We supply cutting cells to shops that make pressure vessel heads, where openings and weld bevels are still cut by hand.
We need a gantry plasma cutting robot, and want the first ones in users' halls soon.

1. Volume: 12 a year. Build cost: aim for €150,000 each, without plasma source and fence.
2. The torch must cover 3.8 m along the hall, 1.8 m across and 1.0 m in height without a change of its angle.
3. It must cut openings in flat and dished work with bevels of up to 30° all round, without turning the work.
4. Top speeds: 500 mm/s along the hall, 1000 mm/s across, 400 mm/s vertically.
5. Payload 6 kg on an ISO 9409-1-50-4-M6 flange. The torch has a 44 mm barrel and a 26 mm lead rated for 180° of twist per metre each way.
6. The cut must stay within 1 mm of the programmed line.
7. Foundations: two strips 3000 mm apart between centres, each 300 mm wide and 7.5 m long, for M16 anchors. Clear height is 5.0 m.
8. Our customers' cranes limit any single lift to 1.5 t.
9. Supply: 400 V three-phase, 12 kW for the robot.
10. Loss of power must not drop the arm or tip the machine. Stop circuits to ISO 13849-1.
11. Keep the controls off the floor around the work. Anyone who has to work at height needs guarding to ISO 14122-3, with a 1100 mm rail.
12. The maker is a steel fabrication and machining shop. No single tool may cost over €5,000, and two fitters assemble each machine.

The designer's answer:

**Dividing the work between portal and arm**

1. The portal gives position and the arm gives angle. A robot on a pedestal amid the area would need √(1.9² + 0.9²) = 2.1 m of reach and would stand where the work lies. A portal with only a tilting head suits plate, but reaches poorly into a dished wall. I choose three linear axes of 4300, 2100 and 1155 mm, and a six-axis arm that hangs from the third. The arm reaches 1373 mm from its first axis to the wrist centre.

**Rolling 2.3 t without tipping it**

2. Each track is a welded I-section, 250 wide and 6590 long, with jack screws for levelling. It carries a 22 kg/m rail with a machined head. Profile rails would guide better, but need two long faced seats and covers against dross. The cost aim decides for wheels.

3. Each end carriage has two 150 mm wheels of induction-hardened 42CrMo4. The right rail guides through eccentric rollers. The left rollers float, so a small gauge error doesn't jam the portal.

4. With the centre of mass estimated 1.7 m above the rails and 0.55 m behind the front axles, a wheel pair lifts at 9.81 × 0.55 / 1.7 = 3.2 m/s². The controller therefore keeps to 2 m/s². Without power the brakes give 12 N m × 35 / 0.099 m = 4.2 kN a side, about 3.5 m/s² with the motors' inertia. That is too much, so four hooks on each carriage reach under the rail head with 1.5 mm of play.

**A beam loaded off its axis**

5. Carriage, ram and arm weigh about 480 kg and hang 349 mm in front of the beam's centre. That is 1.6 kN m of twist. An open I-beam is weak in torsion, so the beam is a 200 × 350 × 10 box. Held at its ends, it twists about 0.0001 rad at mid-span, under 0.3 mm at floor level.

6. The complete portal would exceed the crane limit. Carriages, legs and bridge therefore bolt together at plates faced after welding. Dowel holes are reamed through each joint once it is squared and bolted.

7. The ram is a 180 × 160 × 8 tube, 2000 long. Its rails and rack move with it, while blocks and drive stay on the carriage. A counterweight would add moving mass high up. The lift brake alone holds 12 × 35 / 0.039 = 10.8 kN against a load of about 3.6 kN.

**Nine axes: need against rating**

Arm figures use estimated link masses of 14, 13, 7 and 3 kg, plus 6 kg payload.

| Axis | Need | Rated |
|---|---|---|
| Track, each side | 2300 kg × 2 m/s² / 2 = 2300 N, in bursts | 2080 N, peak 6240 |
| Cross | 480 × 3 = 1440 N, in bursts | 1500 N, peak 4500 |
| Lift | 3600 N, steady | 5000 N |
| J1 | 39 kg m² × 10 rad/s² = 390 N m | 490 |
| J2 | arm level: 30 kg m × 9.81 = 294 N m | 412 |
| J3 | forearm level: about 95 N m | 167 |
| J4, J5 | 6 kg at 0.2 m, plus wrist: 13 N m | 38, 24 |
| J6 | 6 kg at 0.1 m, plus lead: 8 N m | 12 |

8. The gantry axes use 2 kW servos with planetary reducers, 35:1 on track and lift and 10:1 on cross. J1 to J3 have cycloidal reducers. With its input gears J1 is geared 130:1, J2 and J3 121:1. J4 to J6 have strain wave units. J4's bearing sees about 80 N m of tilt and takes 258. Overhang puts about 4.7 kN × 0.229 / 0.24 / 2 = 2.2 kN on each cross block, little for size 35.

9. Base and turret are grey iron, because they stay near J1's axis. Upper arm, elbow and forearm are aluminium A356, because their weight loads J2.

**Leads that twist**

10. J1 turns ±170°. In the base alone its harness would have too little length, so a mast carries its upper grip inside the hollow ram. The free metre then twists 170° against a rating of 180°.

11. The torch lead hangs in one free loop from an eye on the upper arm. An eye on the forearm would leave too little slack for J6's full turn each way.

12. Two drag chains, 136 and 110 wide, serve cross and lift. Power and signal plugs at the arm's base are keyed apart.

**Controls overhead**

13. The cabinet rides on a deck behind the beam, reached by a caged ladder. A mat at the ladder's exit stops the robot. A fan of 120 m³/h carries off 400 W with a rise of 10 K.

**Making it**

- Tubes and bars: S235, sawn. Most tubes that are welded shut get a 4.5 mm vent.
- Plates: laser-cut. Joint faces and rail seats are machined after welding.
- Sheet parts: laser-cut and folded.
- Castings: sand, with mostly 2° of draft and 3 mm stock on machined faces. Permanent moulds would break the tool limit.
- Seven arm covers: PA12 powder, printed, which needs no mould.
- Wheels, axles and tool flange: turned. Wrist and torch clamp: milled from bar.
- Bought: motors, reducers, racks, profile rails, bearings, chains, bellows, exit gate, torch, breakaway and electrical units.

**Assembly and service**

1. Fit rails, racks and stops to the tracks; level and anchor them.
2. Set the carriages on the rails, adjust the rollers, then fit the hooks.
3. Bolt, square, ream and dowel the legs, then the bridge. Add ladder and cabinet.
4. Ream the dowel holes through the ram's flange and the arm's bare base together. Build carriage, ram and lift drive as one unit and hang it on the cross blocks, then fit the cross drive, bellows and drag chains. Both drives sit on plates that shift to set the mesh.
5. Build the arm on the bench. With the ram at its top, lift it in, mast first, onto two dowels, and fix it with four M16 bolts.
6. Fit torch and leads. Measure the torch lead's free length and set the limit on its twist before the arm first moves. Test the stop circuit and zero the arm's axes with gauge pins.

A track motor comes out through the carriage's rear. The shoulder of a new torch stops on its clamp, so the tip returns to the same place.

**Check against the brief**

- Cost: not costed. Wheels on light rail, sawn and laser-cut steel, and bought drives serve it. Quotes and shop hours at 12 a year are to be added up before release.
- Coverage: met along and across, 4300 × 2100 mm. Height is to be tested. The lift travels 1155 mm, but with the upper arm plumb and the forearm 10° above level, a plumb torch meets the floor after 965, and the leads' loops hang lower still. The full 1.0 m needs the arm folded higher. The arm can reach the legs and the pendant's shelf, so programs must keep it off them.
- 30° bevels: to be tested over the whole area. J5 has ±130° and J6 ±360°. J6 must be unwound between cuts, and the lead's loop can hang lower than the nozzle over wide flat work. It and the loop of the J5 and J6 leads would drag over hot plate there, so spring balancers on the upper arm must hold both up, in slings that let the leads turn; their height over the plate and the pull on the wrist and forearm are to be tested.
- Speeds: met by gearing. The lift motor turns at 3430 rpm, the fastest of the three, and is allowed 4500.
- Payload, flange and barrel: met. Torch, breakaway, sensor and holder weigh about 4 kg. The lead's twist is to be tested: J4 and J6 together turn it 530° over an estimated 3.35 m, or 158° per metre, and J1 can add to that. At its full 170° that makes 700 / 3.35 = 209° per metre, over the rated 180°, so the controller holds the three turns' sum to 180° per metre of free lead as measured, by this estimate 180 × 3.35 = 603°.
- 1 mm cut accuracy: not shown. The racks' 0.2 mm of play, the give of beam, legs and ram, and the arm's own play and give are to be added up first, then tested.
- Foundations and height: met in size. Tracks are 250 × 6590; the raised ram's boom reaches 4545 mm. The anchors stand only 60 mm from the strips' edges, which is to be checked against the anchors' approval.
- Single lift: met by estimate. A track weighs about 750 kg and the bridge under 1 t; the first ones are to be weighed.
- Supply: to be tested. The motor ratings alone add up to 12.0 kW, and losses and the 24 V circuits come on top, but the axes don't all need full power at once. Their highest joint draw is to be worked out, and the controller must keep the total under 12 kW.
- Power loss: brakes hold the lift and the arm's joints; the closest, J6, has 0.32 × 50 = 16 N m against 8. Hooks are there to hold the portal, but they, their lugs and the rail clips are still to be calculated for up to 6 kN a hook. If the lift brake fails too, its shorted motor lets the ram creep down. Both cases and the stop circuit are to be tested. The circuit's performance level to ISO 13849-1 isn't shown; the required and the reached level must be calculated before release.
- Controls off the floor: met for the cabinet. A stop station stands on one track's end.
- Guarding: missed. The deck's front, which the lift motor sweeps, has no rail. This needs correcting before anyone works there. The front needs a fixed rail behind the lift motor's way; how far deck, ladder and cabinet must move back for it is to be worked out. The other rails are 3838 − 2738 = 1100 mm above the deck; with their top at 3700 they would be 138 mm short. The left rail runs on to 10 mm from the beam, because 370 mm would be open if it ended level with the right one. The torch lead comes in over the deck's edge there, through a notch of 50 × 60 in the toe board. A self-closing gate on the ladder's stiles shuts the exit and opens toward the deck. The ladder misses ISO 14122-4 at both ends: its first rung is 570 mm above the floor, over twice the rung spacing of 245, and its rungs stand 147 mm off the deck's edge, where 75 is allowed. When it moves, its stiles and rungs must be carried down to within one spacing of the floor, and a sill must close the gap at the deck.
- Tool limit and two fitters: patterns are not costed; each needs a quote within €5,000 before it is ordered. Bench-built groups suit two people; assembly is to be tested.

**An open deck and a torch lead at risk**

The model that follows doesn't yet have the balancers and slings asked for under bevels, nor the front rail, the deck set back for it and the corrected ladder asked for under guarding. Both hold up the release.

design.py (build123d, millimetres) builds the pieces and their assembly, and ends with product, the parts list, where each made piece names the folder of its shop programs. Its other words: bodies: what moves as one, the first standing still; joins: how the copies of a body hold; joints: a tree, each at 0 in the pose drawn; stops: copies that meet at the end of a range; couples: gears, screws, belts and cables; cables: drawn only; order: each copy with the way it comes from, and how far; show: about six seconds of the product at work; stands: false if it is held, hung or bolted down; mounted: what a wall, door or bench holds; slings: cloth or cord fast to two bodies; yearly: how many are made in a year; spec: the ratings, loads, sizes and flows of such a product; drives: what moves each axis; tools: tool points with their payload; tolerances: datums, sizes and fits that matter, by piece. Part 1 of 7:

FILE: design.py
"""Gantry plasma cutting robot: a portal on two tracks, a cross carriage, a ram, and a six-axis arm that hangs from it."""

import math
from bisect import bisect
from collections import defaultdict, namedtuple
from contextlib import contextmanager
from functools import cache
from itertools import accumulate

from build123d import *


X, Y, Z, NX, NY, NZ = (1, 0, 0), (0, 1, 0), (0, 0, 1), (-1, 0, 0), (0, -1, 0), (0, 0, -1)
UP, DOWN = (Align.CENTER, Align.CENTER, Align.MIN), (Align.CENTER, Align.CENTER, Align.MAX)
CENTRE, BOTH, CUT = [(0, 0)], (-1, 1), Mode.SUBTRACT

Tube = namedtuple("Tube", "w h wall")  # EN 10219, corner radius 2 x wall
Fold = namedtuple("Fold", "line t r length")  # middle line of the section, thickness, inside radius
Rack = namedtuple("Rack", "module teeth width height screw screws pinion end")  # end: the pinion's far face, from the reducer's flange
Servo = namedtuple("Servo", "frame pilot pilot_l circle screw shaft shaft_l key flange length socket")  # socket: behind the flange; None is on the rear face
Cycloid = namedtuple("Cycloid", "d pilot pilot_l flange out nose circle count screw out_circle out_screw")
Wave = namedtuple("Wave", "d flange body out nose pilot spots screw out_circle out_screw")
Chain = namedtuple("Chain", "width radius upper lower lying dividers")


def ring(d, count, first=0):
    return [(d / 2 * math.cos(a), d / 2 * math.sin(a)) for a in (math.radians(first + 360 * k / count) for k in range(count))]


def grid(xs, ys):
    return [(x, y) for x in xs for y in ys]


def corners(x, y):
    return grid((-x, x), (-y, y))


def row(count, pitch):
    return tuple((k - (count - 1) / 2) * pitch for k in range(count))


def about(size, middle=0):
    return middle - size / 2, middle + size / 2


def moved(spots, x, y):
    return [(u + x, v + y) for u, v in spots]


def seat(origin, z=Z, x=None):
    """The plane through origin that looks along z."""
    return Plane(origin, x_dir=x or (X if abs(z[0]) < 0.9 else Y), z_dir=z)


def level(z):
    return seat((0, 0, z))


def under(z):
    return seat((0, 0, z), NZ)


# ---------------------------------------------------------------- Sizes

# Metric threads, ISO 273 clearance holes, ISO 4762 heads and keys
PITCH = {3: 0.5, 4: 0.7, 5: 0.8, 6: 1, 8: 1.25, 10: 1.5, 12: 1.75, 16: 2}
CLEAR = {3: 3.4, 4: 4.5, 5: 5.5, 6: 6.6, 8: 9, 10: 11, 12: 13.5, 16: 17.5}
HEAD = {3: 5.5, 4: 7, 5: 8.5, 6: 10, 8: 13, 10: 16, 12: 18, 16: 24}
KEY = {3: 2.5, 4: 3, 5: 4, 6: 5, 8: 6, 10: 8, 12: 10, 16: 14}
HEX_HEAD = {12: (18, 7.5), 16: (24, 10)}
BUTTON_HEAD = {4: (7.6, 2.2), 5: (9.5, 2.75), 6: (10.5, 3.3), 8: (14, 4.4)}
VENT = 4.5  # lets the air out of a tube that is welded shut
LEAD_IN = 0.5
EDGE_BREAK = 0.3  # on the cut edges of plates; most small ones are tumbled instead
PLAY, GRIP = 0.04, 0.03  # on the diameter of a pilot, and of a press fit
LEAD_HOLE = 13  # for a thin cable in its bush
WELD_NUT, NUT, EARTH_STUD = (5, 9, 4), (6, 10, 5.2), (14, 3, 12)  # DIN 929; ISO 4032; collar and M6 shank
EYE_NUT, ROLLER_NUT = (8, 13, 6.8), (16, 24, 8)  # ISO 4032; ISO 4035
EYE_BOLT = {8: (36, 20, 13), 16: (63, 35, 27)}  # DIN 580: outside of the ring, its inside and the collar, shank

# Tracks
GAUGE = 3000
TRACKS = (-GAUGE / 2, GAUGE / 2)
TRACK_Y, TRACK_HALF = -130, 3295
TRACK_W, TRACK_H, FLANGE_T, WEB_T = 250, 210, 15, 10
WEB_H = TRACK_H - 2 * FLANGE_T
RIB_W, RIB_T, RIB_SNIPE, RIB_PITCH = 118, 10, 12, 820
ANCHORS = grid((-90, 90), row(4, RIB_PITCH))  # holes for the M16 anchors that are set on site
JACKS = moved(ANCHORS, 0, 50)  # M12 threads for the screws that level the track before it is grouted
RAIL_L, RAIL_H, RAIL_FOOT, RAIL_FOOT_T, RAIL_WEB, RAIL_HEAD, RAIL_HEAD_H, RAIL_FISHING = 5970, 94, 94, 10, 11, 51, 26, 6  # 22 kg/m light rail with a machined head
RAIL_TOP = TRACK_H + RAIL_H
CLIP_X, CLIP_H, CLIP_L, CLIP_TOE, CLIP_HEEL, CLIP_RELIEF = 61, 20, 56, 12, 8, 2
CLIPS = grid((-CLIP_X, CLIP_X), [(k + 0.5) * RIB_PITCH for k in range(4)])
STOP_Y, STOP_PLATE, STOP_PLATE_T, STOP_PLATE_Z = 2990, 200, 12, 450
STOP_FOOT, STOP_FOOT_Y, STOP_BOLTS = (240, 260, 15), 3115, corners(95, 95)
STOP_POST, STOP_POST_L = Tube(100, 100, 6), 310
STOP_GUSSET = (130, 240, 10)
STOP_PAD_T, STOP_PAD_BACK, STOP_PAD_SCREWS = 40, 8, corners(80, 80)  # takes 150 J, half of the gantry at full speed
CAM_L, CAM_H, CAM_T, CAM_RAMP, CAM_LEAD, TRACK_CAM_X = 150, 42, 10, 25, 40, 90  # each switch trips 90 before the buffers

# Racks and pinions, 20 degrees
RACK_PITCH = 125
TRACK_RACK = Rack(3, 478, 29, 29, 8, row(36, RACK_PITCH), 66, 72)
CROSS_RACK = Rack(2, 350, 20, 24, 6, row(18, RACK_PITCH), 40, 90)
LIFT_RACK = Rack(3, 134, 29, 29, 8, row(10, RACK_PITCH), 26, 72)
RACK_HOLE = 9  # from the rack's back
BACKLASH = 0.2
SETTING = 10.5  # for the M8 screws of a rack that is shifted to set its play
TRACK_RACK_X, TRACK_RACK_Z, RACK_BAR = -107, 279, (15, 65, 4520)
TRACK_RACK_Y = -14 * math.pi * TRACK_RACK.module

# Servos (IEC flanges) and planetary reducers of size 140
SERVO_130 = Servo(130, 110, 5, 145, 8, 22, 55, 6, 14, 235, 165)
SERVO_100 = Servo(100, 95, 3, 115, 8, 19, 40, 6, 12, 192, 135)
SERVO_60_LONG = Servo(60, 50, 3, 70, 5, 14, 30, 5, 7, 115, 80)
SERVO_60 = Servo(60, 50, 3, 70, 5, 14, 30, 5, 7, 105, None)
SERVO_40 = Servo(40, 30, 2.5, 46, 4, 8, 25, 3, 5, 90, 42)
SHAFT_TAP = {19: (6, 16), 14: (5, 12.5), 8: (3, 9)}  # DIN 332-2 thread in the shaft's end, and its depth
SLIP = 0.02  # gears, wave generators and pulleys slide onto their keyed shafts, so that no force passes the bearings
REDUCER_D, REDUCER_L, REDUCER_PILOT, REDUCER_SCREWS = 140, 150, 100, ring(120, 4, 45)
ANGLE_Z, ANGLE_L = -72, 175  # the right-angle type: its input axis and motor face
CARRIER_D, COLLAR_D, COLLAR_L, OUTPUT_L, OUTPUT_SCREW = 100, 50, 20, 57, 10
SPLINE = (40, 2, 18)  # DIN 5480 W40 x 2 x 18: 37 N/mm2 on the flanks at 600 N m
PINION_HUB, PINION_FLOOR, PINION_WASHER = 60, 58, (48, 4)

# End carriages
TRUCK_L, TRUCK_W, TRUCK_BOTTOM, TRUCK_TOP, NOSE_TOP, SLOPE_Y = 1600, 240, 285, 625, 410, 590
SIDE_T, TOP_T, NOSE_T, SLOPE_T, BULKHEAD_T = 10, 15, 15, 10, 10
INSIDE = TRUCK_W - 2 * SIDE_T
TOP_L, NOSE_H = 1164, 117
SLOPE_L = math.hypot(TRUCK_L / 2 - SLOPE_Y, TRUCK_TOP - NOSE_TOP)
SLOPE_WINDOW, NOSE_NOTCH = (140, 215, 25), (62, 31)
NOSE_WINDOW, NOSE_WINDOW_AT = (70, 65, 5), (740, 356)
DRIVE_OPENING, DRIVE_OPENING_Y = (380, 220, 20), 20
PLUG_WINDOW, PLUG_WINDOW_AT = (175, 110, 15), (400, 395)
DRIVE_COVER, DRIVE_COVER_AT, DRIVE_COVER_SCREWS = (715, 250, 2), (160, 405), grid((-345, 100, 345), (-105, 113))
CHAIN_HOLES = grid((-200, -160, -120), (305, 465)) + grid((90, 130), (345, 380))
BULKHEAD_Y, BULKHEAD_HOLE, BULKHEAD_HOLE_Z = 520, 110, 445
MOTOR_WAY, MOTOR_WAY_Z = (170, 170, 15), 515  # in the rear bulkhead: the motor comes out through it and the slope
FOOT_L, PAD_T, PACKING_T, FOOT_T = 810, 22, 25, 18
FOOT_BOLTS = grid((-100, 0, 100), (-385, 385)) + grid((-100, 100), (-140, 0, 140))
FOOT_DOWEL, FOOT_DOWELS = (12, 60), [(50, 385), (-50, -385)]
FOOT_CABLE, FOOT_CABLE_D = [(-80, 205), (80, -205)], 32
WHEEL_D, WHEEL_W, WHEEL_Y, WHEEL_BORE = 150, 70, 635, 68
WHEEL_Z = RAIL_TOP + WHEEL_D / 2
WHEEL_BEARING = (40, 80, 23)  # 22208
AXLE_L, CAP_SHIM = 216, 1  # the shims are picked to suit the welded box
CAP_D, CAP_T, CAP_SPIGOT, CAP_NECK, CAP_SCREWS = 100, 10, 60, 50, ring(82, 6, 30)
SIDE_PLUG_AT = (585, 425)
ROLLER_D, ROLLER_W, ROLLER_STUD, ROLLER_THREAD, ROLLER_PITCH = 35, 18, 32.5, 17, 1.5  # KRE35, M16 x 1.5
ECCENTRIC_D, ECCENTRIC_L, THROW = 20, 14, 1
ROLLER_TURN = {"left": (180, 0), "right": (-90, -90)}  # of the eccentrics: the right rail guides, the left side floats
ROLLER_X = RAIL_HEAD / 2 + ROLLER_D / 2 + 0.05
ROLLER_BLOCK, ROLLER_BLOCK_T, ROLLER_BLOCK_Z, ROLLER_Y = (85, 55, 95), 17, 305, 38
ROLLER_BLOCK_X = (INSIDE - ROLLER_BLOCK[0]) / 2
ROLLER_BORES = grid(about(2 * (ROLLER_BLOCK_X - ROLLER_X)), (ROLLER_Y,))
NOSE_SCREW_X, NOSE_SCREW_ZS, NOSE_RECESS = 20, (340, 385), (17, 5)
# The rail hooks reach under the rail's head; the wheels can rise by HOOK_GAP, a quarter of the teeth's depth in the rack
RAIL_HOOK_Y, RAIL_HOOK_T, HOOK_GAP, HOOK_SPINE, HOOK_TOE, HOOK_LIP = 720, 15, 1.5, (27.5, 52.5), (12, 243), (3, 405)
HOOK_LUG_W, HOOK_LUG_ZS, HOOK_BOLTS = 30, (325, 385), grid((0,), (342, 370))
TRACK_DRIVE_X = TRACK_RACK_X + TRACK_RACK.end
TRACK_DRIVE_Z = TRACK_RACK_Z + TRACK_RACK.module * TRACK_RACK.pinion / 2
DRIVE_BRACKET = Fold([(TRACK_DRIVE_X - 6, 312), (TRACK_DRIVE_X - 6, TRUCK_TOP - TOP_T - 6), (-108, TRUCK_TOP - TOP_T - 6)], 12, 22, 360)
DRIVE_SCREWS = grid((-85,), (-160, -120, 120, 160))
SWITCH, SWITCH_SCREWS, SENSING_D, SENSING_Y = (30, 80, 30), grid((0,), (10, 30)), 24, -22
TRACK_SWITCH_AT = (TRACK_CAM_X, 295)

# Legs
FOOT_Z = TRUCK_TOP + PAD_T + PACKING_T
POST, POST_Y, POST_BOTTOM, POST_TOP = Tube(160, 120, 6), 300, FOOT_Z + FOOT_T, 2550
POST_L, POST_Z = POST_TOP - POST_BOTTOM, (POST_TOP + POST_BOTTOM) / 2
TIE, MIDDLE_TIE, TIE_L = Tube(120, 100, 8), Tube(120, 80, 8), 2 * POST_Y - POST.h
TIE_ZS = (POST_BOTTOM + TIE.h / 2, 1555, POST_TOP - TIE.h / 2)
CORBEL, CORBEL_L = Tube(100, 100, 5), 635
BRACE, BRACE_ANGLE, BRACE_RISE = Tube(100, 80, 5), 40, 360
BRACE_L = BRACE_RISE / math.sin(math.radians(BRACE_ANGLE))
HEAD_L, HEAD_W, HEAD_X, HEAD_T, BEAM_PAD_T = 850, 170, -305, 13, 22
HEAD_BOLTS = grid((-370, 120), (-66, 66)) + grid((407,), (-40, 40))
HEAD_DOWEL, HEAD_DOWELS = (10, 30), [(170, 66)]
TERMINAL_BOX, TERMINAL_BOX_AT, TERMINAL_BOX_SCREWS = (66, 98, 60), (30, 185), [(-22, -38), (8, 38)]
# Clamps on the posts' left faces: cable, x of the leg, y, heights
CLEAT_AT, CLEATS = 24, {"Supply": (16, TRACKS[0], -POST_Y, (1900, 1350)), "Torch lead": (26, TRACKS[0], POST_Y, (1900, 1000)), "Pendant lead": (9, TRACKS[1], 30 - POST_Y, (1900,))}
MATE_D, MATE_GAP = 8, 2  # the control cable that shares the clamps of the supply, and of the torch lead

# Beam, deck and handrail
BEAM, BEAM_L, BEAM_FACE = Tube(200, 350, 10), 3160, -360
BEAM_BOTTOM = POST_TOP + HEAD_T + BEAM_PAD_T
BEAM_Y, BEAM_Z, BEAM_BACK, BEAM_TOP = BEAM_FACE + BEAM.w / 2, BEAM_BOTTOM + BEAM.h / 2, BEAM_FACE + BEAM.w, BEAM_BOTTOM + BEAM.h
BEAM_END_T = 10
BEAM_EYES = grid((200, 1340), (-315,))  # M16, which the lift motor passes over
MEMBER, JOIST, DECK_BACK, DECK_T = Tube(100, 150, 5), Tube(50, 150, 4), 1000, 3
DECK_D, DECK_Y, DECK_Z = DECK_BACK - BEAM_BACK, (DECK_BACK + BEAM_BACK) / 2, BEAM_BOTTOM + MEMBER.h
DECK_TOP, MEMBER_Z, END_MEMBER_X = DECK_Z + DECK_T, BEAM_BOTTOM + MEMBER.h / 2, (BEAM_L - MEMBER.w) / 2
CROSS_MEMBER_L = BEAM_L - 2 * MEMBER.w
FRONT_BAY, REAR_BAY = (BEAM_BACK, POST_Y - MEMBER.w / 2), (POST_Y + MEMBER.w / 2, DECK_BACK - MEMBER.w)
FRONT_JOISTS, REAR_JOISTS = row(3, 1000), row(4, 670)
GUARD, GUARD_TOP, GUARD_FOOT, GUARD_FRONT, KNEE_ZS = Tube(40, 40, 2), DECK_TOP + 1100, 2620, 230, (3100, 3400)
GUARD_X, GUARD_BACK = (BEAM_L + GUARD.w) / 2, DECK_BACK - GUARD.w / 2
GUARD_PITCH = GUARD_X / 2
TOE_BOARD = (100, 4)
GAP_POST_Y, LEAD_NOTCH = -130, (92, 50, 60)  # the left side is closed up to the beam; y, width and height of the torch lead's way through the toe board
MAT, MAT_AT, MAT_SCREWS, MAT_HOLE = (900, 440, 10), (1020, 70), grid((-330, 330), (-190, 120)), (740, 400)  # between the ladder and the cabinet
LAMP_AT, LAMP_HOLE, LAMP_H, LAMP_SCREWS = (1500, 330), (1430, 420), 750, grid((0,), (-24, 24))

# Ladder
STILE, STILE_X, STILE_Y, STILE_BOTTOM, STILE_TOP = Tube(30, 30, 3), 1740, 200, 540, 3765
RUNG, RUNG_ZS = Tube(25, 25, 2), [570 + 245 * k for k in range(10)]
HOOP_R, HOOP_X, HOOP_ZS, STRAP = 305, 1985, [1645 + 660 * k for k in range(4)], (40, 4)
HOOP_ARC = 2 * math.degrees(math.acos((STILE_X + STILE.w / 2 - HOOP_X) / (HOOP_R + STRAP[1] / 2)))
STRAP_L = HOOP_ZS[-1] - HOOP_ZS[0] + STRAP[0]
GATE_BAR = (30, 25)
LADDER_FOOT, LADDER_FOOT_Y, LADDER_SCREW_YS = (110, 50, 6), 175, (135, 162)
STANDOFF_L = STILE_X - STILE.w / 2 - GAUGE / 2 - TIE.w / 2 - LADDER_FOOT[2]

# Pendant
SHELF, SHELF_X, SHELF_Z, SHELF_SCREWS = Fold([(1.5, 60), (1.5, 1.5), (48.5, 1.5), (48.5, 60)], 3, 3, 350), -40, 1390, (-40, 40)  # the ram's bottom stop passes in front of it
HOOK, HOOK_Z, HOOK_SCREWS = Fold([(2.5, 60), (2.5, 2.5), (129.5, 2.5), (129.5, 32)], 5, 5, 60), 1325, (-18, 18)
SHELF_SCREW_H = 40
PENDANT, PENDANT_X, PENDANT_GRIP, PENDANT_SLOT = (62, 160, 230), 59, 48, 38

# Size 35 profile rails and blocks (ISO 12090)
GUIDE_W, GUIDE_H, GUIDE_PITCH, GUIDE_SINK = 34, 29, 80, 12
GUIDE_SHOULDER = 5  # each rail is pushed against it
BLOCK_W, BLOCK_L, BLOCK_H, BLOCK_SCREWS = 70, 112, 55, corners(25, 25)
CROSS_HOLES, LIFT_HOLES = row(36, GUIDE_PITCH), row(23, GUIDE_PITCH)

# Cross axis
RAM_X, CROSS_RANGE = -425, (-480, 1620)
TRACK_RANGE = [TRACK_Y + s * (STOP_Y - STOP_PAD_T - TRUCK_L / 2) for s in BOTH]
TRACK_CAM_YS = [end - s * CAM_LEAD - BULKHEAD_Y + (BULKHEAD_T + SWITCH[2]) / 2 for s, end in zip(BOTH, TRACK_RANGE)]
CROSS_STRIP, CROSS_RAIL_X, CROSS_RAIL_ZS, CROSS_BLOCK_X = (60, 20, 1440), 40, (2640, 2880), 165  # two strips butt under each rail
CROSS_RAIL_Y = BEAM_FACE - CROSS_STRIP[1]
SADDLE_T, SADDLE_HALF, SADDLE_WING, SADDLE_BOTTOM, SADDLE_TOP = 24, 210, -450, 2490, 3160
SADDLE_BACK = CROSS_RAIL_Y - BLOCK_H
SADDLE_FRONT = SADDLE_BACK - SADDLE_T
CROSS_DRIVE = (-365, 2745)
CROSS_RACK_X = RAM_X + CROSS_DRIVE[0] + 91 * math.pi * CROSS_RACK.module
CROSS_RACK_Z = CROSS_DRIVE[1] + CROSS_RACK.module * CROSS_RACK.pinion / 2
CROSS_RACK_STRIP, CROSS_RACK_OFFSET = (30, 24, 2220), 5
LUG, LUG_Z, BUFFER_AT = (70, 70, 25), 2735, 37
BUFFER, CROSS_BUFFER = (40, 20, 8, 10), (70, 70, 12, 22)  # diameter, height, stud; the carriage brings 240 J at full speed
CROSS_CAM_Z = 2691
CROSS_SWITCH_AT = (-SENSING_Y, CROSS_CAM_Z)
BELLOWS_Y, BELLOWS_ZS, BELLOWS_BACK, PLEAT, PLEATS = -456, (2565, 2945), -388, 20, 66  # 2730 of cloth for 2325 of stretch
TRAY = Fold([(-86, 50), (-86, 1), (86, 1), (86, 50)], 2, 2, 1400)
TRAY_XS, TRAY_SCREWS = (-900, 680), grid((-75, 75), row(2, 1000))  # the cables come in between the two trays, below the lift motor's way
CROSS_CHAIN_W, LIFT_CHAIN_W, CHAIN_H, CHAIN_PITCH, CHAIN_SIDE = 136, 110, 50, 56, 7
CHAIN_LUG = (36, 14, 4)  # on each side of an end bracket
# Where the cables lie across the two chains; each has a tenth of its diameter to spare between the dividers
LANES = {"cross motor": -53, "lift motor": -35, "switches": -21, "head": -13, "arm signal": 1, "torch": 26, "arm power": 52}
LIFT_LANES = {"head": -42, "arm signal": -26, "torch": 0, "arm power": 27}
CROSS_DIVIDERS, LIFT_DIVIDERS, DIVIDER = (-44, -26, -8, 10, 42), (-36, -16, 16), (14, 2)
CROSS_CHAIN_R, CROSS_CHAIN_X, CROSS_CHAIN_END = 125, -1640, -300
CROSS_CHAIN_Z = BEAM_TOP + TRAY.t + CHAIN_H / 2 + CROSS_CHAIN_R
TROUGH = Fold([(-88.5, 75), (-88.5, 1.5), (88.5, 1.5), (88.5, 75)], 3, 3, 520)
TROUGH_X, TROUGH_Y, TROUGH_Z, TROUGH_W = -405, -427, 3180, 180
TROUGH_ARM, TROUGH_ARM_X, TROUGH_SCREWS = (365, 100, 8), -312, grid((-185, -145), (3100, 3140))
TROUGH_DROP_Y, TROUGH_DROP_D = -400, 110
TROUGH_SAG = 25  # the cables drop so far before they turn, and hang clear of the trough's arm
LUBRICATOR_X, OIL_Z, FITTING_L = 155, 3110, 16

# Ram
RAM, RAM_BOTTOM, RAM_TOP, MOUNT_Z = Tube(180, 160, 8), 1965, 3965, 1945
RAM_L, RAM_Z = RAM_TOP - RAM_BOTTOM, (RAM_TOP + RAM_BOTTOM) / 2
LIFT_STRIP, LIFT_STRIP_X, LIFT_RAIL_X, LIFT_RAIL_Z, LIFT_BLOCK_ZS = (70, 15, 1840), 80, 90, 3045, (2560, 2960)
LIFT_RAIL_Y = SADDLE_FRONT - BLOCK_H
RAM_BACK = LIFT_RAIL_Y - LIFT_STRIP[1]
RAM_Y = RAM_BACK - RAM.h / 2
LIFT_RACK_X = -12
LIFT_DRIVE = (LIFT_RACK_X + LIFT_RACK.module * LIFT_RACK.pinion / 2, 3075)
LIFT_RACK_Z = LIFT_DRIVE[1] + 23.5 * math.pi * LIFT_RACK.module
LIFT_RACK_STRIP = (20, 37, 1265)
MOTOR_PLATE, MOTOR_PLATE_SCREWS, MOTOR_OPENING = (190, 140, 15), corners(80, 50), (108, 108, 12)
RAM_FLANGE, ARM_BOLTS, RAM_CAP_T = 310, corners(125, 125), 20
ARM_DOWEL, ARM_DOWELS = (10, 40), grid((95,), (-140, 140))
RAM_JIG = corners(65, 55)  # holes that hold the flange on the mill's plate
RAM_OPENINGS = ((160, 70, 20), (70, 140, 20))  # a cross in the flange, which the arm's harness mast passes
GUSSET, GUSSET_AT = (60, 105, 10), 58
LIFT_STOP_W, LIFT_STOP_T, LIFT_STOP_Z, LIFT_STOP_REACH, LIFT_BUFFER_X = 230, 25, 2095, 190, 90
TOP_STOP_SCREWS = grid((-55, 55), (20, 58))
LIFT_RANGE = (SADDLE_TOP - (RAM_TOP + RAM_CAP_T - BUFFER[1]), SADDLE_BOTTOM - (LIFT_STOP_Z + LIFT_STOP_T + BUFFER[1]))
BOOM, BOOM_X, BOOM_L, BOOM_START, BOOM_POST_L = Tube(60, 60, 3), -45, 420, -10, 150
CHANNEL = Fold([(-120, -73.5), (-1.5, -73.5), (-1.5, 73.5), (-120, 73.5)], 3, 3, 1030)
CHANNEL_Y, CHANNEL_Z, CHANNEL_SCREWS = -5, 3469, row(4, 300)
LIFT_CHAIN_R, LIFT_CHAIN_X, LIFT_CHAIN_Z = 150, -275, 3845
LEDGE, LEDGE_Z = Fold([(-62, -2.5), (-2.5, -2.5), (-2.5, -62)], 5, 5, 144), 2620
RAM_CLEAT_Z = 2400
HATCH, HATCH_Y, HATCH_ZS, HATCH_SCREWS = (44, 235, 3), -42, (2570, 3530), grid((0,), (-105, 105))
HANDLE, HANDLE_AT = (12, 40), (0, -30)
DOG, DOG_Y, DOG_ZS, DOG_SCREWS = (26, 200, 12), 51, (2335, 3830), grid((0,), row(3, 60))
SWITCH_ARM, SWITCH_ARM_SCREWS = Fold([(180, -2.5), (137.5, -2.5), (137.5, -165)], 5, 5, 60), grid((165,), (-16, 16))
SWITCH_ARM_REACH = RAM_Y + DOG_Y + SENSING_Y - SADDLE_FRONT
SWITCH_ARM_ZS = (2720, 3000)
SWITCH_CABLE_AT = (122, 2790)

# Control cabinet
CABINET_AT, CABINET_W, CABINET_D, CABINET_H, CABINET_T, DOOR_T = (325, 310), 456, 465, 940, 4, 2
CABINET_SIDE = Fold([(-28, DOOR_T + 1), (-1, DOOR_T + 1), (-1, CABINET_D - CABINET_T - 1), (-28, CABINET_D - CABINET_T - 1)], 2, 2, CABINET_H - 2 * CABINET_T)
CABINET_SCREWS, CABINET_HOLE, CABINET_HOLE_D = grid((-140, 160), (70, 220)), (90, 130), 90
CABINET_EYES = grid((-180, 180), (45, 420))
DOOR_SCREWS = grid((-212,), (40, 470, 900))
HINGE, HINGE_ZS, HINGE_KNUCKLE, HINGE_SCREW_AT, HINGE_SCREW_ZS = (50, 60, 3), (175, 765), 12, 38, (-18, 18)
SWITCH_PANEL, SWITCH_PANEL_AT, MAIN_SWITCH_AT = (80, 400, 2), (-161, 733), (-161, 876)
STOP_PANEL, STOP_PANEL_AT, STOP_BUTTON_AT = (228, 90, 2), (82, 876), (143, 876)
# Each opening is three slots, too narrow for a finger
VENT_SLOTS, VENT_SLOT = grid([y + u for y in (250, 302) for u in row(3, 10)], (860, 695, 530)), (6, 120)
FRONT_SLOTS, FRONT_SLOT = grid([90 + u for u in row(3, 10)], (805, 630)), (6, 95)
# The fan blows filtered air in low on the left, and keeps the cabinet above the shop's pressure; 400 W of losses warm its 120 m3/h by 10 K
FAN, FAN_CUTOUT, FAN_DEPTH, FAN_AT, FAN_SCREWS = (204, 204, 14), 177, 45, (140, 170), corners(95, 95)
EXIT_FILTER, EXIT_FILTER_AT, EXIT_FILTER_SCREWS = (290, 472, 12), (196, 695), corners(138, 200)
CABLE_PORT, CABLE_PORT_D = (70, 500), 80
# Where the cables pass the two entry plates, and their diameters
PORT_WAYS = {name: (*spot, d) for spot, (name, d) in zip(ring(48, 6), (("cross motor", 14), ("lift motor", 14), ("switches", 6), ("arm signal", 14), ("head", 7), ("arm power", 16)))}
FLOOR_WAYS = {"supply": (0, -24, 16), "left motor": (-24, 14, 14), "right motor": (24, 14, 14), "left switch": (-30, -12, 5), "right switch": (30, -12, 5), "tower": (0, 30, 5), "pendant": (0, 3, 9),
              "earth": (19, -28, 5), "mat": (13, 33, 5), "station": (-19, -28, MATE_D), "plasma": (-15, -6, MATE_D)}
FLOOR_EARTH_AT, DOOR_EARTH_AT, DECK_EARTH_AT = (-30, 120), (100, 140), (600, 450)
# width, height, depth, and the middles on the back wall
GANTRY_DRIVE, GANTRY_DRIVES = (84, 190, 190), grid(row(4, 92), (135,))
ARM_DRIVE, ARM_DRIVES = (54, 160, 170), grid(row(6, 61), (365,))
CONTROLLER, CONTROLLER_AT = (120, 120, 110), (-115, 565)
SUPPLY, SUPPLY_AT = (60, 120, 115), (-10, 565)
CONTACTOR, CONTACTORS = (55, 90, 95), [(140, 725), (60, 565)]
SAFETY_RELAY, SAFETY_RELAY_AT = (45, 100, 115), (116, 565)
BREAKER, BREAKER_AT = (54, 90, 75), (171, 565)
RESISTOR, RESISTOR_AT, RESISTOR_AIR, RESISTOR_HOLE, LUG_T = (100, 400, 50), (150, 690), 5, (70, 850), 2  # the resistor is outside, with air behind it
BOARD, BOARD_AT, BOARD_SCREWS, SPACER_H = (200, 90, 1.6), (-60, 725), grid((-94, 0, 94), (-39, 39)), 10
BOARD_SUPPLY_AT, BOARD_CONTROL_AT, BOARD_BRAKES_AT = (-78, 34), (45, 36), grid(row(10, 18), (-30,))

# Stop station on the left track's near end stop, with sockets for the fence's door switch and light curtain
STATION_POST, STATION_POST_L, STATION_POST_AT = Tube(40, 40, 4), 950, (-80, STOP_FOOT_Y + 30)
STATION, STATION_DROP, STATION_SCREWS = (80, 160, 65), 80, grid((0,), (-68, 68))

# Arm. Its own z runs from the mounting face away from the ram; x is forward.
SHOULDER_X, SHOULDER_Z, UPPER_L, ELBOW_OFFSET, FOREARM_L, WRIST_L = 150, 400, 570, 130, 640, 100
J1_POSE, J3_POSE, J5_POSE, TORCH_ANGLE = 55, 10, -55, 45
ARM_AXES = {"J1": (-170 - J1_POSE, 170 - J1_POSE, 490, 200), "J2": (-90, 150, 412, 200), "J3": (-170 - J3_POSE, 70 - J3_POSE, 167, 200), "J4": (-170, 170, 38, 360),
            "J5": (-130 - J5_POSE, 130 - J5_POSE, 24, 360), "J6": (-360, 360, 12, 550)}
RATIOS = {"Track": 35, "Cross": 10, "Lift": 35, "J1": 32.5, "J2": 121, "J3": 121, "J4": -80, "J5": -80, "J6": -50}
DRAFT, STOCK, JIG_HOLE = 2, 3, 6.6  # of the castings; the holes hold them on the mill's plate
ZERO_D, ZERO_DEPTH = 3.5, 6  # the pins of a gauge enter a hole in both links when their joint stands at its zero
GREASE_THREAD, GREASE_WAY = 8, 6.8  # each cycloidal reducer has an inlet and an outlet that take a DIN 71412 nipple
# Base and J1, size 50C hollow cycloidal reducer
BASE_FOOT, BASE_FOOT_T, BASE_D, BASE_H, SKIRT_D = 310, 18, 302, 130, 268
BASE_ROOM, BASE_CEILING, BASE_DECK = 262, 68, 88
BASE_RIB, BASE_RIB_X, J1_ZERO = (24, 22), 152, (0, 141)
BASE_BOX_X, BASE_BOX_W, BASE_BOX_H, BASE_WINDOW, BASE_WINDOW_Z = -230, 150, 118, (104, 66), 58
PLUG_PLATE, PLUG_PLATE_SCREWS, PLUGS = (134, 98, 4), corners(60, 42), grid((-26, 26), (0,))
PLUG_SCREWS = [(x, s * 22) for x, _ in PLUGS for s in BOTH]
J1_D, J1_PILOT, J1_FLANGE, J1_CARRIER, J1_TOP_D, J1_BOTTOM, J1_TOP = 222, 182, 24, 172, 214, 72, 140
J1_CASE_SCREWS, J1_TURRET_SCREWS, PIPE = ring(203, 8, 22.5), ring(155, 9), (46, 40)
BASE_JIG, FOOT_JIG, TURRET_JIG = ring(203, 4), grid((-140, 140), (-95, 95)), grid((-110,), (-68, 68)) + grid((-55,), (-100, 100))
J1_MODULE, J1_TEETH, J1_GEAR_ZS, GEAR_ROOM = 1.5, (22, 88), (143, 158), (142, 162)
J1_GEAR_HUB, J1_GEAR_END = (29, 8), (26, 4)  # the input gear's hub and its gap to the motor; its closed end, which takes the screw
HUB_RELIEF = (74, 1)  # keeps the turret clear of the centre gear's hub
PIPE_SEAL, PIPE_SEAL_SEAT, PIPE_SEAL_Z = 2, (49.2, 4), GEAR_ROOM[1] + HUB_RELIEF[1]  # the O-ring's cord, squeezed by 20%
J1_MOTOR_X, J1_MOTOR_Z = -J1_MODULE * sum(J1_TEETH) / 2, 185
# The harness mast stands on the base and reaches up into the ram; the harness twists between a grip in its head and one in J1's pipe
MAST, MAST_L, MAST_Y, MAST_LAND = Tube(30, 30, 3), 945, 44, 6
MAST_FOOT_W, MAST_FOOT_END, MAST_FOOT_R, MAST_FOOT_T, MAST_SCREWS = 90, 149, 12, 10, grid((-33, 33), (137.5,))
MAST_POCKET_L, MAST_POCKET_DEPTH, MAST_PLAY = 50, 10.5, 0.2
MAST_HEAD_W, MAST_HEAD_T, MAST_GRIP_X = 56, 6, 46
MAST_ROOT = MAST_POCKET_DEPTH - MAST_FOOT_T
MAST_TOP = MAST_ROOT - MAST_L - MAST_HEAD_T
HARNESS_GRIP_L, HARNESS_WAYS = 20, ((-9, -7, 8), (-9, 7, 8), (8, 0, 16))  # places and diameters of the leads to J1, to J2 and to the conduit
HARNESS_BEND_AT = (-112, -28)  # x and z of the centre about which they turn up into the ram
# Turret and J2, size 40E
TURRET_D, TURRET_BOTTOM, TURRET_RIM = 330, 136, 150
PEDESTAL = [(144, -152, 136, -122, 118, 2.4, 0), (165, -151, 135, -121, 117, 2.4, 0), (191, -150, 134, -120, 116, 2.4, 0)]
COLLAR = [(146, -26, 148, -124, 112, 3, 0), (185, -26, 160, -124, 112, 3, 0), (226, -26, 176, -123, 110, 3, 0)]
HOOD = [(165, -20, 146, -114, 104, 3, 0), (226, -19, 172, -110, 100, 3, 0), (300, 6, 226, -90, 60, 3.4, 0), (370, 46, 246, -84, 22, 3.6, 0), (420, 58, 242, -80, 6, 3.6, 0)]
HOOD_ROOM = [(178, -10, 132, -98, 88, 2.8, 0), (226, -6, 156, -96, 84, 2.8, 0), (300, 22, 200, -74, 44, 3, 0)]
MOTOR_BAY = (-185, 62, 290)  # its end, half width and top
TURRET_POCKET, TURRET_POCKET_AT = (46, 28, 6), (152, 184)
J1_INLET, J1_OUTLET, J2_PORTS = (-12, 117, 158), (-150, 0, 172), grid((-70, 70), (-28,))
J2 = Cycloid(190, 160, 28, 20, 130, 32, 175, 12, 8, 84, 12)
INPUT_MOUTH, INPUT_NOSE = 6, 4  # the input gears of J2 and J3: gap to the motor, and reach past the reducer's seat
J2_HOUSING_D, J2_FACE, J2_MOTOR_Y, J2_BACK, J2_POCKET = 212, -92, -32, 10, 116
DUCT_PAD, DUCT_AT, DUCT_FACE, DUCT_HOLE = (104, 66), (35, 192), -128, 42
DUCT_BOX, DUCT_SCREWS, CONDUIT_D = (100, 64, 74), grid((-40, 40), (0,)), 34
# Upper arm: x from J2 to J3, z outward from the arm's middle plane
UPPER_MID = 146
UPPER = [(-102, -102, 102, 128, 192, 4), (8, -102, 102, 128, 192, 4), (110, -84, 84, 128, 192, 3.5), (250, -63, 63, 127, 190, 3), (380, -57, 57, 125, 190, 3),
         (470, -63, 63, 108, 182, 3), (562, -76, 76, 86, 164, 4), (646, -76, 76, 86, 164, 4)]
# The walls thicken from the middle toward both hubs, through which the casting is fed
UPPER_ROOM = [(74, -74, 74, 142, 178, 3.5), (130, -68, 68, 141, 179, 3.4), (250, -51, 51, 139, 179, 3), (380, -45, 45, 137, 178, 3), (460, -50, 50, 123, 170, 3), (508, -55, 55, 112, 161, 3.4)]
Hub = namedtuple("Hub", "x d inner floor outer recess screws")
SHOULDER_HUB = Hub(0, 146, -J2_FACE + J2.nose - 3, 152, 196, 106, ring(126, 3, 60))
HATCH_PAD, HATCH_PAD_X, HATCH_PAD_Z, CORE_HOLES = (270, 68), 290, 194, grid((-80, 80), (0,))
PAD_RELIEF, PAD_RELIEF_ZS = (250, 44, 21), (168, 185)  # cored out under the pad, which keeps the wall even
UPPER_COVER_SCREWS = grid((-120, -32, 32, 120), (0,))
GUIDE_AT, GUIDE_L, GUIDE_T = (150, -75, 150), 132, 10  # the conduit's sleeve, from J3
LEAD_EYE, LEAD_EYE_Y = (58, 36, 14), 100  # on the cover, for the torch lead
LEAD_RING = (48, 26, 12)  # clamped on the torch lead
# Elbow and J3, size 20E; J4, strain wave size 25, whose bearing takes a tilting moment of 258 N m
J3 = Cycloid(145, 124, 24, 18, 100, 30, 135, 8, 6, 64, 10)
J3_HOUSING_D, J3_FACE, J3_MOTOR_Y, GREASE_PORTS = 158, -50, 20, grid((-55, 55), (0,))
ELBOW_HUB = Hub(UPPER_L, 120, -J3_FACE + J3.nose - 3, 108, 168, 84, ring(103, 3, 60))
HUB_WASHERS = {12: (13, 20, 2), 10: (10.5, 18, 1.6)}  # ISO 7092, 300 HV; the hubs' screws are 12.9, tightened to 128 and 73 N m
ELBOW_RIM_ARC = 255  # so much of this hub's outer rim stands clear of the arm, and has its edge broken
J4 = Wave(107, 10, 90, 63, 24, 56, (*ring(82, 4, -20), *ring(82, 4, 20)), 5, 46, 8)
CUP_D, CUP_BORE, CUP_REAR, CUP_FLOOR, CUP_FACE, CUP_CIRCLE, CUP_CAP_L = 118, 96, -50, 58, 80, 107, 36
CUP_SCREWS, CUP_CAP_BORE, CUP_NOTCH, CUP_LUG_T = ring(CUP_CIRCLE, 4, 45), 93, 8, 5  # the cap's screws sit in notches that open outward
# Forearm: x from the wrist centre. J5 and J6, strain wave size 17
HUB_D, HUB_T, HUB_SPIGOT, HUB_SCREWS = 132, 16, (70, 6), ring(118, 6)
HUB_X = CUP_FACE + J4.flange + J4.nose - 2
ROOT = HUB_X + HUB_T - FOREARM_L
FOREARM = [(ROOT - 5, -66, 66, -66, 66, 2), (-484, -65, 65, -65, 65, 2), (-420, -48, 48, -49, 49, 2.2), (-310, -42, 42, -45, 45, 2.6), (-220, -44, 44, -50, 50, 3.2), (-140, -45, 45, -52, 52, 3.6)]
FOREARM_ROOM = [(-480, -33, 33, -33, 33, 2), (-420, -40, 40, -41, 41, 2.2), (-310, -35, 35, -38, 38, 2.6), (-220, -37, 37, -43, 43, 3.2), (-160, -38, 38, -45, 45, 5), (-106, -39, 39, -46, 46, 8)]
FORK_R, FORK_GAP, FORK_DEPTH, BELT_FACE, CABLE_FACE, BELT_CENTRES = 51, 41, 88, 62, -58, 150
J5 = Wave(79, 8, 63, 38, 26, 48, tuple(ring(71, 6, 30)), 4, 27, 5)
J6 = J5._replace(nose=22, out_circle=23, out_screw=4)
INPUT_BEARING, INPUT_BEARING_ZS, J5_ZERO = (10, 19, 5), (-3, 16), (-50, 15)  # two 6800 carry the shaft of J5's pulley
J5_WINDOW, J5_CABLE_WINDOW, J5_PLATE, J5_PLATE_SCREWS = (58, 46, 12), (32, 32, 10), (50, 72, 4), corners(17, 30)
GENERATOR_D, GENERATOR_ZS, SCREW_ROOM = 34, (2.5, 15.5), (12, 6)  # the room in the flexspline is for the head of the generator's screw
PULLEY_TEETH, BELT_PITCH, BELT_W, BELT_Y = (24, 30), 3, 9, 82
PULLEY_SCREW = (3, 4)  # a set screw that bears on the key, and ends below the roots of the teeth
COVER_R, COVER_WALL, COVER_SCREWS, BELT_COVER_H, CABLE_COVER_H = 48, 3, [(-70, -38), (-70, 38), (-189, 0)], 33, 24
GLAND_X, GLAND_FACE, GLAND_D = -440, -56, 24
WRIST_BEARING = (40, 52, 7)  # 6808
TRUNNION, TRUNNION_SCREWS = (70, 6, 44, 26), ring(57, 4, 45)  # flange, its thickness, spigot, bore
WRIST_R, WRIST_HALF, WRIST_REAR, WRIST_FACE, WRIST_BORE, WRIST_DEPTH = 42, 38, -32, 45, 58, 99
WRIST_EDGE, J6_PLATE_T = 10, 8
TOOL_FLANGE, TOOL_SCREWS, TOOL_PIN_AT = (63, 19, 31.5, 10.5), ring(50, 4, 45), 25  # ISO 9409-1-50-4-M6; the recess is free for 6.5 above the screws
# Torch
BREAKAWAY, BREAKAWAY_SPIGOT, BREAKAWAY_SCREWS = (70, 50), 5, ring(50, 4)
TORCH_D, TORCH_HEAD_D, TORCH_L, TORCH_TOP = 44, 47, 385, -148
TORCH_INLET_Z, TORCH_INLET_L, TORCH_TURN = 22, 45, 45  # the torch is turned in its clamp, so that its lead leaves past the wrist
RELIEF_D = 32  # the lead's rubber bend relief at the inlet
TORCH_BRACKET_T, TORCH_CLAMP, TORCH_CLAMP_Z, TORCH_CLAMP_SCREWS = 6, (64, 44, 70), -82, corners(24, 12)
CLAMP_BORE_AT, CLAMP_SLIT, PINCH_AT, PINCH_SCREWS = 28.5, 4, 60, grid((0,), (-11, 11))
SLANT = math.sin(math.radians(TORCH_ANGLE))
TORCH_BRACKET = Fold([((3 - 36) * SLANT, (3 + 36) * SLANT), ((3 + 50) * SLANT, (3 - 50) * SLANT), ((3 + 50) * SLANT, TORCH_CLAMP_Z - 26)], TORCH_BRACKET_T, 8, 72)
TORCH_X = TORCH_BRACKET.line[1][0] + TORCH_BRACKET_T / 2 + CLAMP_BORE_AT
COLLAR_RING, COLLAR_Z, COLLAR_SCREWS = (64, 36), 85, ring(54, 3, 90)
SENSOR, SENSOR_Y, SENSOR_SCREWS, SENSOR_SHELF_T = (50, 38, 73), -58, grid((-17, 17), (0,)), 4

# The work between the tracks
STAND_D, STAND_H, STAND_AT, TRIAL_PLATE = 273, 474, (135, -1610), (580, 420, 6)
FIXTURE, FIXTURE_AT, FIXTURE_OPENING, FIXTURE_FOOT = (1140, 1100, 170), (85, -730), 410, (90, 160, 12)
FIXTURE_FEET = corners((FIXTURE[0] + FIXTURE_FOOT[0]) / 2, FIXTURE[1] / 2 - 70)
HEAD_D, HEAD_H, HEAD_AT = 480, 130, (-230, -300)


# ---------------------------------------------------------------- Features


def block(xs, ys, zs, mode=Mode.ADD):
    with Locations((min(xs), min(ys), min(zs))):
        Box(abs(xs[1] - xs[0]), abs(ys[1] - ys[0]), abs(zs[1] - zs[0]), align=Align.MIN, mode=mode)


def boss(face, d, height, spots=CENTRE):
    with Locations(face), Locations(*spots):
        Cylinder(d / 2, height, align=UP)


def holes(face, spots, d, depth):
    with Locations(face), Locations(*spots):
        Cylinder(d / 2, depth, align=DOWN, mode=CUT)


def tapped(face, spots, m, depth, pitch=None):
    """Blind threads, drilled three pitches deeper."""
    pitch = pitch or PITCH[m]
    holes(face, spots, m, depth)
    holes(face, spots, round(m - pitch, 1), depth + 3 * pitch)


def sunk(face, spots, d, depth, top):
    """Holes with a 90 degree mouth."""
    holes(face, spots, d, depth)
    with Locations(face), Locations(*spots):
        Cone(d / 2, top / 2, (top - d) / 2, align=DOWN, mode=CUT)


def bore(face, d, depth):
    sunk(face, CENTRE, d, depth, d + 2 * LEAD_IN)

def windows(spots, w, h, r):
    with Locations(*spots):
        RectangleRounded(w, h, r, mode=CUT)


def break_edges(piece, axis=Axis.Z):
    """Chamfers the outline and the openings of a flat plate on both sides, or the sawn ends of a length that lies along axis."""
    chamfer(piece.faces().filter_by(axis).edges(), EDGE_BREAK)


def break_faces(piece, *planes):
    """Chamfers the rim of the machined face that lies in each of these planes."""
    flats = piece.faces().filter_by(GeomType.PLANE)
    faced = [max((face for face in flats.filter_by(plane) if plane.contains(face.center(), 0.01)), key=lambda face: face.area) for plane in planes]
    chamfer(list(dict.fromkeys(edge for face in faced for edge in face.outer_wire().edges())), EDGE_BREAK)


def break_rim(section, fold):
    """Chamfers both ends and both lips of a folded section."""
    lips = [section.faces().sort_by_distance((*end, 0))[0] for end in (fold.line[0], fold.line[-1])]
    cut = [edge for face in [*section.faces().filter_by(Axis.Z), *lips] for edge in face.edges()]
    chamfer([edge for edge in cut if cut.count(edge) == 1], EDGE_BREAK)


def turned(profile, mode=Mode.ADD):
    """Revolves (diameter, z) about z."""
    with BuildSketch(Plane.XZ) as half:
        Polygon(*[(d / 2, z) for d, z in profile], align=None)
    revolve(half.sketch, Axis.Z, mode=mode)


def drafted(face, d, height, mode=Mode.ADD):
    """A round boss of a casting, d across at its free end."""
    with Locations(face):
        Cone(d / 2 + height * math.tan(math.radians(DRAFT)), d / 2, height, align=UP, mode=mode)


def drafted_pad(face, w, h, r, height, mode=Mode.ADD, draft=DRAFT):
    """An oblong boss of a casting, w x h at its free end."""
    grow = height * math.tan(math.radians(draft))
    with BuildSketch(face) as root:
        RectangleRounded(w + 2 * grow, h + 2 * grow, r + grow)
    with BuildSketch(face.offset(height)) as tip:
        RectangleRounded(w, h, r)
    loft([root.sketch, tip.sketch], ruled=True, mode=mode)


def crown(face, half):
    """Gives draft to a face that lies along the pull (its x): it falls away on both sides of the parting."""
    with BuildSketch(Plane(face.origin, x_dir=face.x_dir, z_dir=-face.y_dir)) as roof:
        fall = half * math.tan(math.radians(1.1))
        Polygon((-half, -fall), (0, 0), (half, -fall), (half, 10), (-half, 10), align=None)
    extrude(roof.sketch, amount=1.5 * half, both=True, mode=CUT)


def length_of(tube, length):
    """A hollow section along z, about its middle."""
    with BuildSketch() as section:
        RectangleRounded(tube.w, tube.h, 2 * tube.wall)
        RectangleRounded(tube.w - 2 * tube.wall, tube.h - 2 * tube.wall, tube.wall, mode=CUT)
    extrude(section.sketch, amount=length / 2, both=True)


def vent(tube, z=0):
    holes(seat((0, -tube.h / 2, z), NY), CENTRE, VENT, tube.wall)


def folded(fold):
    """A folded sheet section along z, about its middle."""
    line = [Vector(*p) for p in fold.line]
    ways = [(b - a).normalized() for a, b in zip(line, line[1:])]
    lefts = [Vector(-w.Y, w.X) for w in ways]
    mitres = [lefts[0], *((a + b) / (1 + a.dot(b)) for a, b in zip(lefts, lefts[1:])), lefts[-1]]
    sides = {s: [p + m * s * fold.t / 2 for p, m in zip(line, mitres)] for s in BOTH}
    with BuildSketch() as section:
        Polygon(*sides[-1], *sides[1][::-1], align=None)
        for k, (a, b) in enumerate(zip(ways, ways[1:]), 1):
            inner = 1 if a.cross(b).Z > 0 else -1
            for s, r in ((inner, fold.r), (-inner, fold.r + fold.t)):
                fillet(section.vertices().sort_by_distance(sides[s][k])[0], r)
    extrude(section.sketch, amount=fold.length / 2, both=True)


def gear(module, teeth, z0, z1):
    """Involute teeth, one of them toward -y."""
    pitch, angle = module * teeth / 2, math.radians(20)
    base, tip, root = pitch * math.cos(angle), pitch + module, pitch - 1.25 * module
    involute = lambda r: math.tan(math.acos(min(base / r, 1))) - math.acos(min(base / r, 1))
    half = lambda r: (math.pi * module - BACKLASH) / 4 / pitch + involute(pitch) - involute(r)
    point = lambda r, k, s: (r * math.sin(2 * math.pi * k / teeth + s * half(r)), -r * math.cos(2 * math.pi * k / teeth + s * half(r)))
    radii = sorted({root, max(base, root), pitch - module / 2, pitch, pitch + module / 2, tip})
    with BuildSketch(level(z0)) as wheel:
        Polygon(*[point(r, k, s) for k in range(teeth) for s in BOTH for r in radii[::-s]], align=None)
    extrude(wheel.sketch, amount=z1 - z0)


def key_top(d, key):
    return d / 2 + 0.4 * key


def keyed(d, key, z0, z1, mode=Mode.ADD):
    """A shaft with its DIN 6885 key toward +x, or the bore that takes them."""
    with Locations((0, 0, z0)):
        Cylinder(d / 2, z1 - z0, align=UP, mode=mode)
    block((0, key_top(d, key) + 0.1 * (mode == CUT)), about(key), (z0, z1), mode)


def splined(z0, z1, mode=Mode.ADD):
    """The reducer's output shaft, or the bore that takes it."""
    d, module, teeth = SPLINE
    room = 0.1 * (mode == CUT)
    tip, root = d / 2 - 0.1 * module + room, d / 2 - 1.1 * module + room
    tooth = ((root, -0.34), (tip, -0.16), (tip, 0.16), (root, 0.34))
    with BuildSketch(level(z0)) as shaft:
        Polygon(*[(r * math.cos(2 * math.pi * (k + u) / teeth), r * math.sin(2 * math.pi * (k + u) / teeth)) for k in range(teeth) for r, u in tooth], align=None)
    extrude(shaft.sketch, amount=z1 - z0, mode=mode)


def drilled(face, d, depth):
    """A blind hole that ends in the drill's point."""
    holes(face, CENTRE, d, depth)
    with Locations(face.offset(-depth)):
        Cone(0, d / 2, 0.3 * d, align=DOWN, mode=CUT)


def zero_hole(face):
    """face may lie on a round or cast skin."""
    drilled(face.offset(STOCK), ZERO_D, ZERO_DEPTH + STOCK)


def grease_port(face, spots, depth):
    holes(face.offset(STOCK), spots, GREASE_WAY, depth + STOCK)
    holes(face.offset(STOCK), spots, GREASE_THREAD, 12 + STOCK)


def section(x, y0, y1, z0, z1, n, mid, slope):
    """The outline across x of a cast link: n is 2 for an ellipse and more for a fuller shape; both halves lean in from the parting at mid."""
    y, half, edges = (y0 + y1) / 2, (y1 - y0) / 2, []
    for high in (z1 - mid, z0 - mid):
        lean = min(slope * abs(high), 0.6 * half)
        turns = [k * math.pi / 400 for k in range(401)]
        rise = [abs(math.sin(t)) ** (2 / n) if 0 < k < 400 else 0 for k, t in enumerate(turns)]
        fine = [Vector(x, y + (half - lean * r) * math.copysign(abs(math.cos(t)) ** (2 / n), math.cos(t)), mid + high * r) for t, r in zip(turns, rise)]
        run = [0, *accumulate((b - a).length for a, b in zip(fine, fine[1:]))]
        spots = [(bisect(run, s := run[-1] * k / 12) - 1, s) for k in range(1, 12)]
        points = [fine[0], *(fine[i] + (fine[i + 1] - fine[i]) * ((s - run[i]) / (run[i + 1] - run[i])) for i, s in spots), fine[-1]]
        ways = [Vector(0, -lean, way * high).normalized() * (run[-1] / 12) for way in (1, -1)]
        edges.append(Edge.make_spline(points, ways, parameters=list(range(13)), scale=False))
    return Wire(edges)


def barrel(s, depth):
    """Rows that close the end s as a barrel about z."""
    x, y0, y1, z0, z1, n, mid = s
    y, out = (y0 + y1) / 2, []
    for f in (0.12, 0.2, 0.3, 0.4, 0.5, 0.6, 0.7, 0.8, 0.87, 0.93, 0.97, 0.99, 1):
        fz = 1 - (1 - f) ** 4 * 1.3
        out.append((x + depth * (1 - math.sqrt(1 - f * f)), y + (y0 - y) * f, y + (y1 - y) * f, mid + (z0 - mid) * fz, mid + (z1 - mid) * fz, n, mid))
    return out


def even(rows):
    """Rows at even steps, on curves that pass through the given ones and never overshoot them."""
    steps = [math.hypot(b[0] - a[0], max(abs(v - u) for u, v in zip(a[1:5], b[1:5]))) for a, b in zip(rows, rows[1:])]
    rates = [[(v - u) / h for u, v in zip(a, b)] for a, b, h in zip(rows, rows[1:], steps)]
    slopes = [rates[0], *([2 * p * q / (p + q) if p * q > 0 else 0 for p, q in zip(a, b)] for a, b in zip(rates, rates[1:])), rates[-1]]
    out, count = [], min(max(round(sum(steps) / 20), 5), 40)
    for i in range(count):
        s, k = i * sum(steps) / (count - 1), 0
        while k < len(steps) - 1 and s > steps[k]:
            s, k = s - steps[k], k + 1
        t, h = s / steps[k], steps[k]
        out.append([(1 + 2 * t) * (1 - t) ** 2 * a + t * (1 - t) ** 2 * h * p + t * t * (3 - 2 * t) * b + t * t * (t - 1) * h * q
                    for a, b, p, q in zip(rows[k], rows[k + 1], slopes[k], slopes[k + 1])])
    return out


def flowing(rows, mid=0, start=0, end=0, at=Plane.XY):
    """Adds a smooth body along x through rows (x, y0, y1, z0, z1, n); start and end close it with barrels of that radius."""
    rows = [(*r[:6], mid) for r in rows]
    rows = even((barrel(rows[0], start) if start else rows[:1]) + rows[1:-1] + (barrel(rows[-1], -end)[::-1] if end else rows[-1:]))
    near = [(rows[max(k - 1, 0)], rows[min(k + 1, len(rows) - 1)]) for k in range(len(rows))]
    steep = [min(math.hypot(1, max(abs(b[1] - a[1]), abs(b[2] - a[2])) / (b[0] - a[0])), 4) for a, b in near]
    add(Solid.make_loft([at * section(*r, math.tan(math.radians(DRAFT)) * s) for r, s in zip(rows, steep)]))


# ---------------------------------------------------------------- Screws, bearings, guides and drives


@cache
def make_screw(standard, m, length):
    with BuildPart() as screw:
        tip = [(0, -length), (m - 1, -length), (m, 0.5 - length)]
        if standard == "ISO4017":
            flats, high = HEX_HEAD[m]
            turned([*tip, (m, 0), (0, 0)])
            with BuildSketch():
                RegularPolygon(flats / 2, 6, major_radius=False)
            extrude(amount=high)
            socket = None
        elif standard == "ISO7380":
            d, high = BUTTON_HEAD[m]
            turned([*tip, (m, 0), (d, 0), (d, 0.2 * high), (0.8 * d, 0.65 * high), (0.5 * d, high), (0, high)])
            socket = (high, KEY[m] - 1, 0.6 * high)
        elif standard == "ISO10642":
            turned([*tip, (m, -0.62 * m), (2.24 * m, 0), (0, 0)])
            socket = (0, KEY[m] - 1, 0.4 * m)
        else:
            turned([*tip, (m, 0), (0, 0)] if standard == "ISO4026" else [*tip, (m, 0), (HEAD[m], 0), (HEAD[m], 0.9 * m), (HEAD[m] - 0.2 * m, m), (0, m)])
            socket = (0, m / 2, m / 2) if standard == "ISO4026" else (m, KEY[m], 0.55 * m)
        if socket:
            top, flats, deep = socket
            with BuildSketch(level(top)):
                RegularPolygon(flats / 2, 6, major_radius=False)
            extrude(amount=-deep, mode=CUT)
    return screw.part


@cache
def make_bearing_ring(size, inner, floats=False):
    d, outside, width = size
    room = 0 if inner else 0.04
    race, ridge, rim = (d + share * (outside - d) + room for share in (0.32, 0.6, 0.75))
    low, high = about(width / 2 + room, width / 2)
    between = [(race, low), (ridge, low), (ridge, high), (race, high)] if floats else []
    with BuildPart() as bearing:
        turned([(d, 0), (race, 0), *between, (race, width), (d, width)] if inner
               else [(outside, 0), (rim, 0), (rim, 0.3), (race, 0.3), *between, (race, width - 0.3), (rim, width - 0.3), (rim, width), (outside, width)])
    return bearing.part


@cache
def make_guide_rail(count):
    """Along x, on z = 0."""
    half, spots = GUIDE_W / 2, grid(row(count, GUIDE_PITCH), (0,))
    with BuildPart() as rail:
        with BuildSketch(Plane.YZ):
            flank = [(half, 0), (half, 9), (half - 4, 12), (half - 4, 17), (half, 21), (half, GUIDE_H - 3), (half - 3, GUIDE_H)]
            Polygon(*flank, *[(-y, z) for y, z in flank[::-1]], align=None)
        extrude(amount=count * GUIDE_PITCH / 2 - 10, both=True)
        holes(level(GUIDE_H), spots, CLEAR[8], GUIDE_H)
        holes(level(GUIDE_H), spots, 14, GUIDE_SINK)
    return rail.part


@cache
def make_guide_block():
    half = GUIDE_W / 2 + 0.04
    with BuildPart() as guide:
        block(about(BLOCK_L - 30), about(BLOCK_W), (7.5, BLOCK_H))
        block(about(BLOCK_L), about(BLOCK_W - 2), (8, BLOCK_H - 3))
        with BuildSketch(Plane.YZ):
            flank = [(half, 0), (half, 9.03), (half - 4, 12.03), (half - 4, 16.98), (half, 20.98), (half, GUIDE_H - 2.98), (half - 3, GUIDE_H + 0.04)]
            Polygon(*flank, *[(-y, z) for y, z in flank[::-1]], align=None)
        extrude(amount=BLOCK_L, both=True, mode=CUT)
        holes(level(BLOCK_H), BLOCK_SCREWS, 8, 13)
    return guide.part


def rack_row(rack):
    """The row of screws, from the pitch line."""
    return rack.module - rack.height + RACK_HOLE


def rack_screws(rack):
    return grid(rack.screws, (rack_row(rack),))


@cache
def make_rack(rack):
    """Along x with a gap at x = 0, its pitch line on y = 0, seated on z = 0."""
    m, pitch, lean = rack.module, math.pi * rack.module, math.tan(math.radians(20))
    tooth = [(pitch / 4 - 1.25 * m * lean, -1.25 * m), (pitch / 4 + m * lean, m), (3 * pitch / 4 - m * lean, m), (3 * pitch / 4 + 1.25 * m * lean, -1.25 * m)]
    end = rack.teeth * pitch / 2
    with BuildPart() as bar:
        teeth = [(k * pitch - end + x, y) for k in range(rack.teeth) for x, y in tooth]
        extrude(Face(Wire.make_polygon([(end, m - rack.height), (end, -1.25 * m), *teeth[::-1], (-end, -1.25 * m), (-end, m - rack.height)])), amount=rack.width, clean=False)
        if rack is TRACK_RACK:
            holes(level(rack.width), rack_screws(rack), rack.screw, rack.width)
        else:
            holes(level(rack.width), rack_screws(rack), CLEAR[rack.screw], rack.width)
            holes(level(rack.width), rack_screws(rack), HEAD[rack.screw] + 1, rack.screw + 1)
    return bar.part


@cache
def make_pinion(rack):
    """Placed by the reducer's flange."""
    with BuildPart() as pinion:
        gear(rack.module, rack.pinion, rack.end - rack.width, rack.end)
        boss(level(COLLAR_L), PINION_HUB, rack.end - COLLAR_L)
        splined(COLLAR_L, rack.end, CUT)
        holes(level(rack.end), CENTRE, PINION_WASHER[0] + 2, rack.end - PINION_FLOOR)
    return pinion.part


@cache
def make_pinion_washer():
    with BuildPart() as washer:
        Cylinder(PINION_WASHER[0] / 2, PINION_WASHER[1], align=UP)
        holes(level(PINION_WASHER[1]), CENTRE, CLEAR[OUTPUT_SCREW], PINION_WASHER[1])
    return washer.part


def motor_screws(servo):
    return ring(servo.circle, 4, 45)


def socket_of(servo):
    """Where the motor's cable leaves its socket, looking along the cable."""
    high = 28 if servo.frame > 60 else servo.frame / 6
    return seat((0, servo.frame / 2 + high, -servo.socket), Y) if servo.socket else under(-servo.length - high)
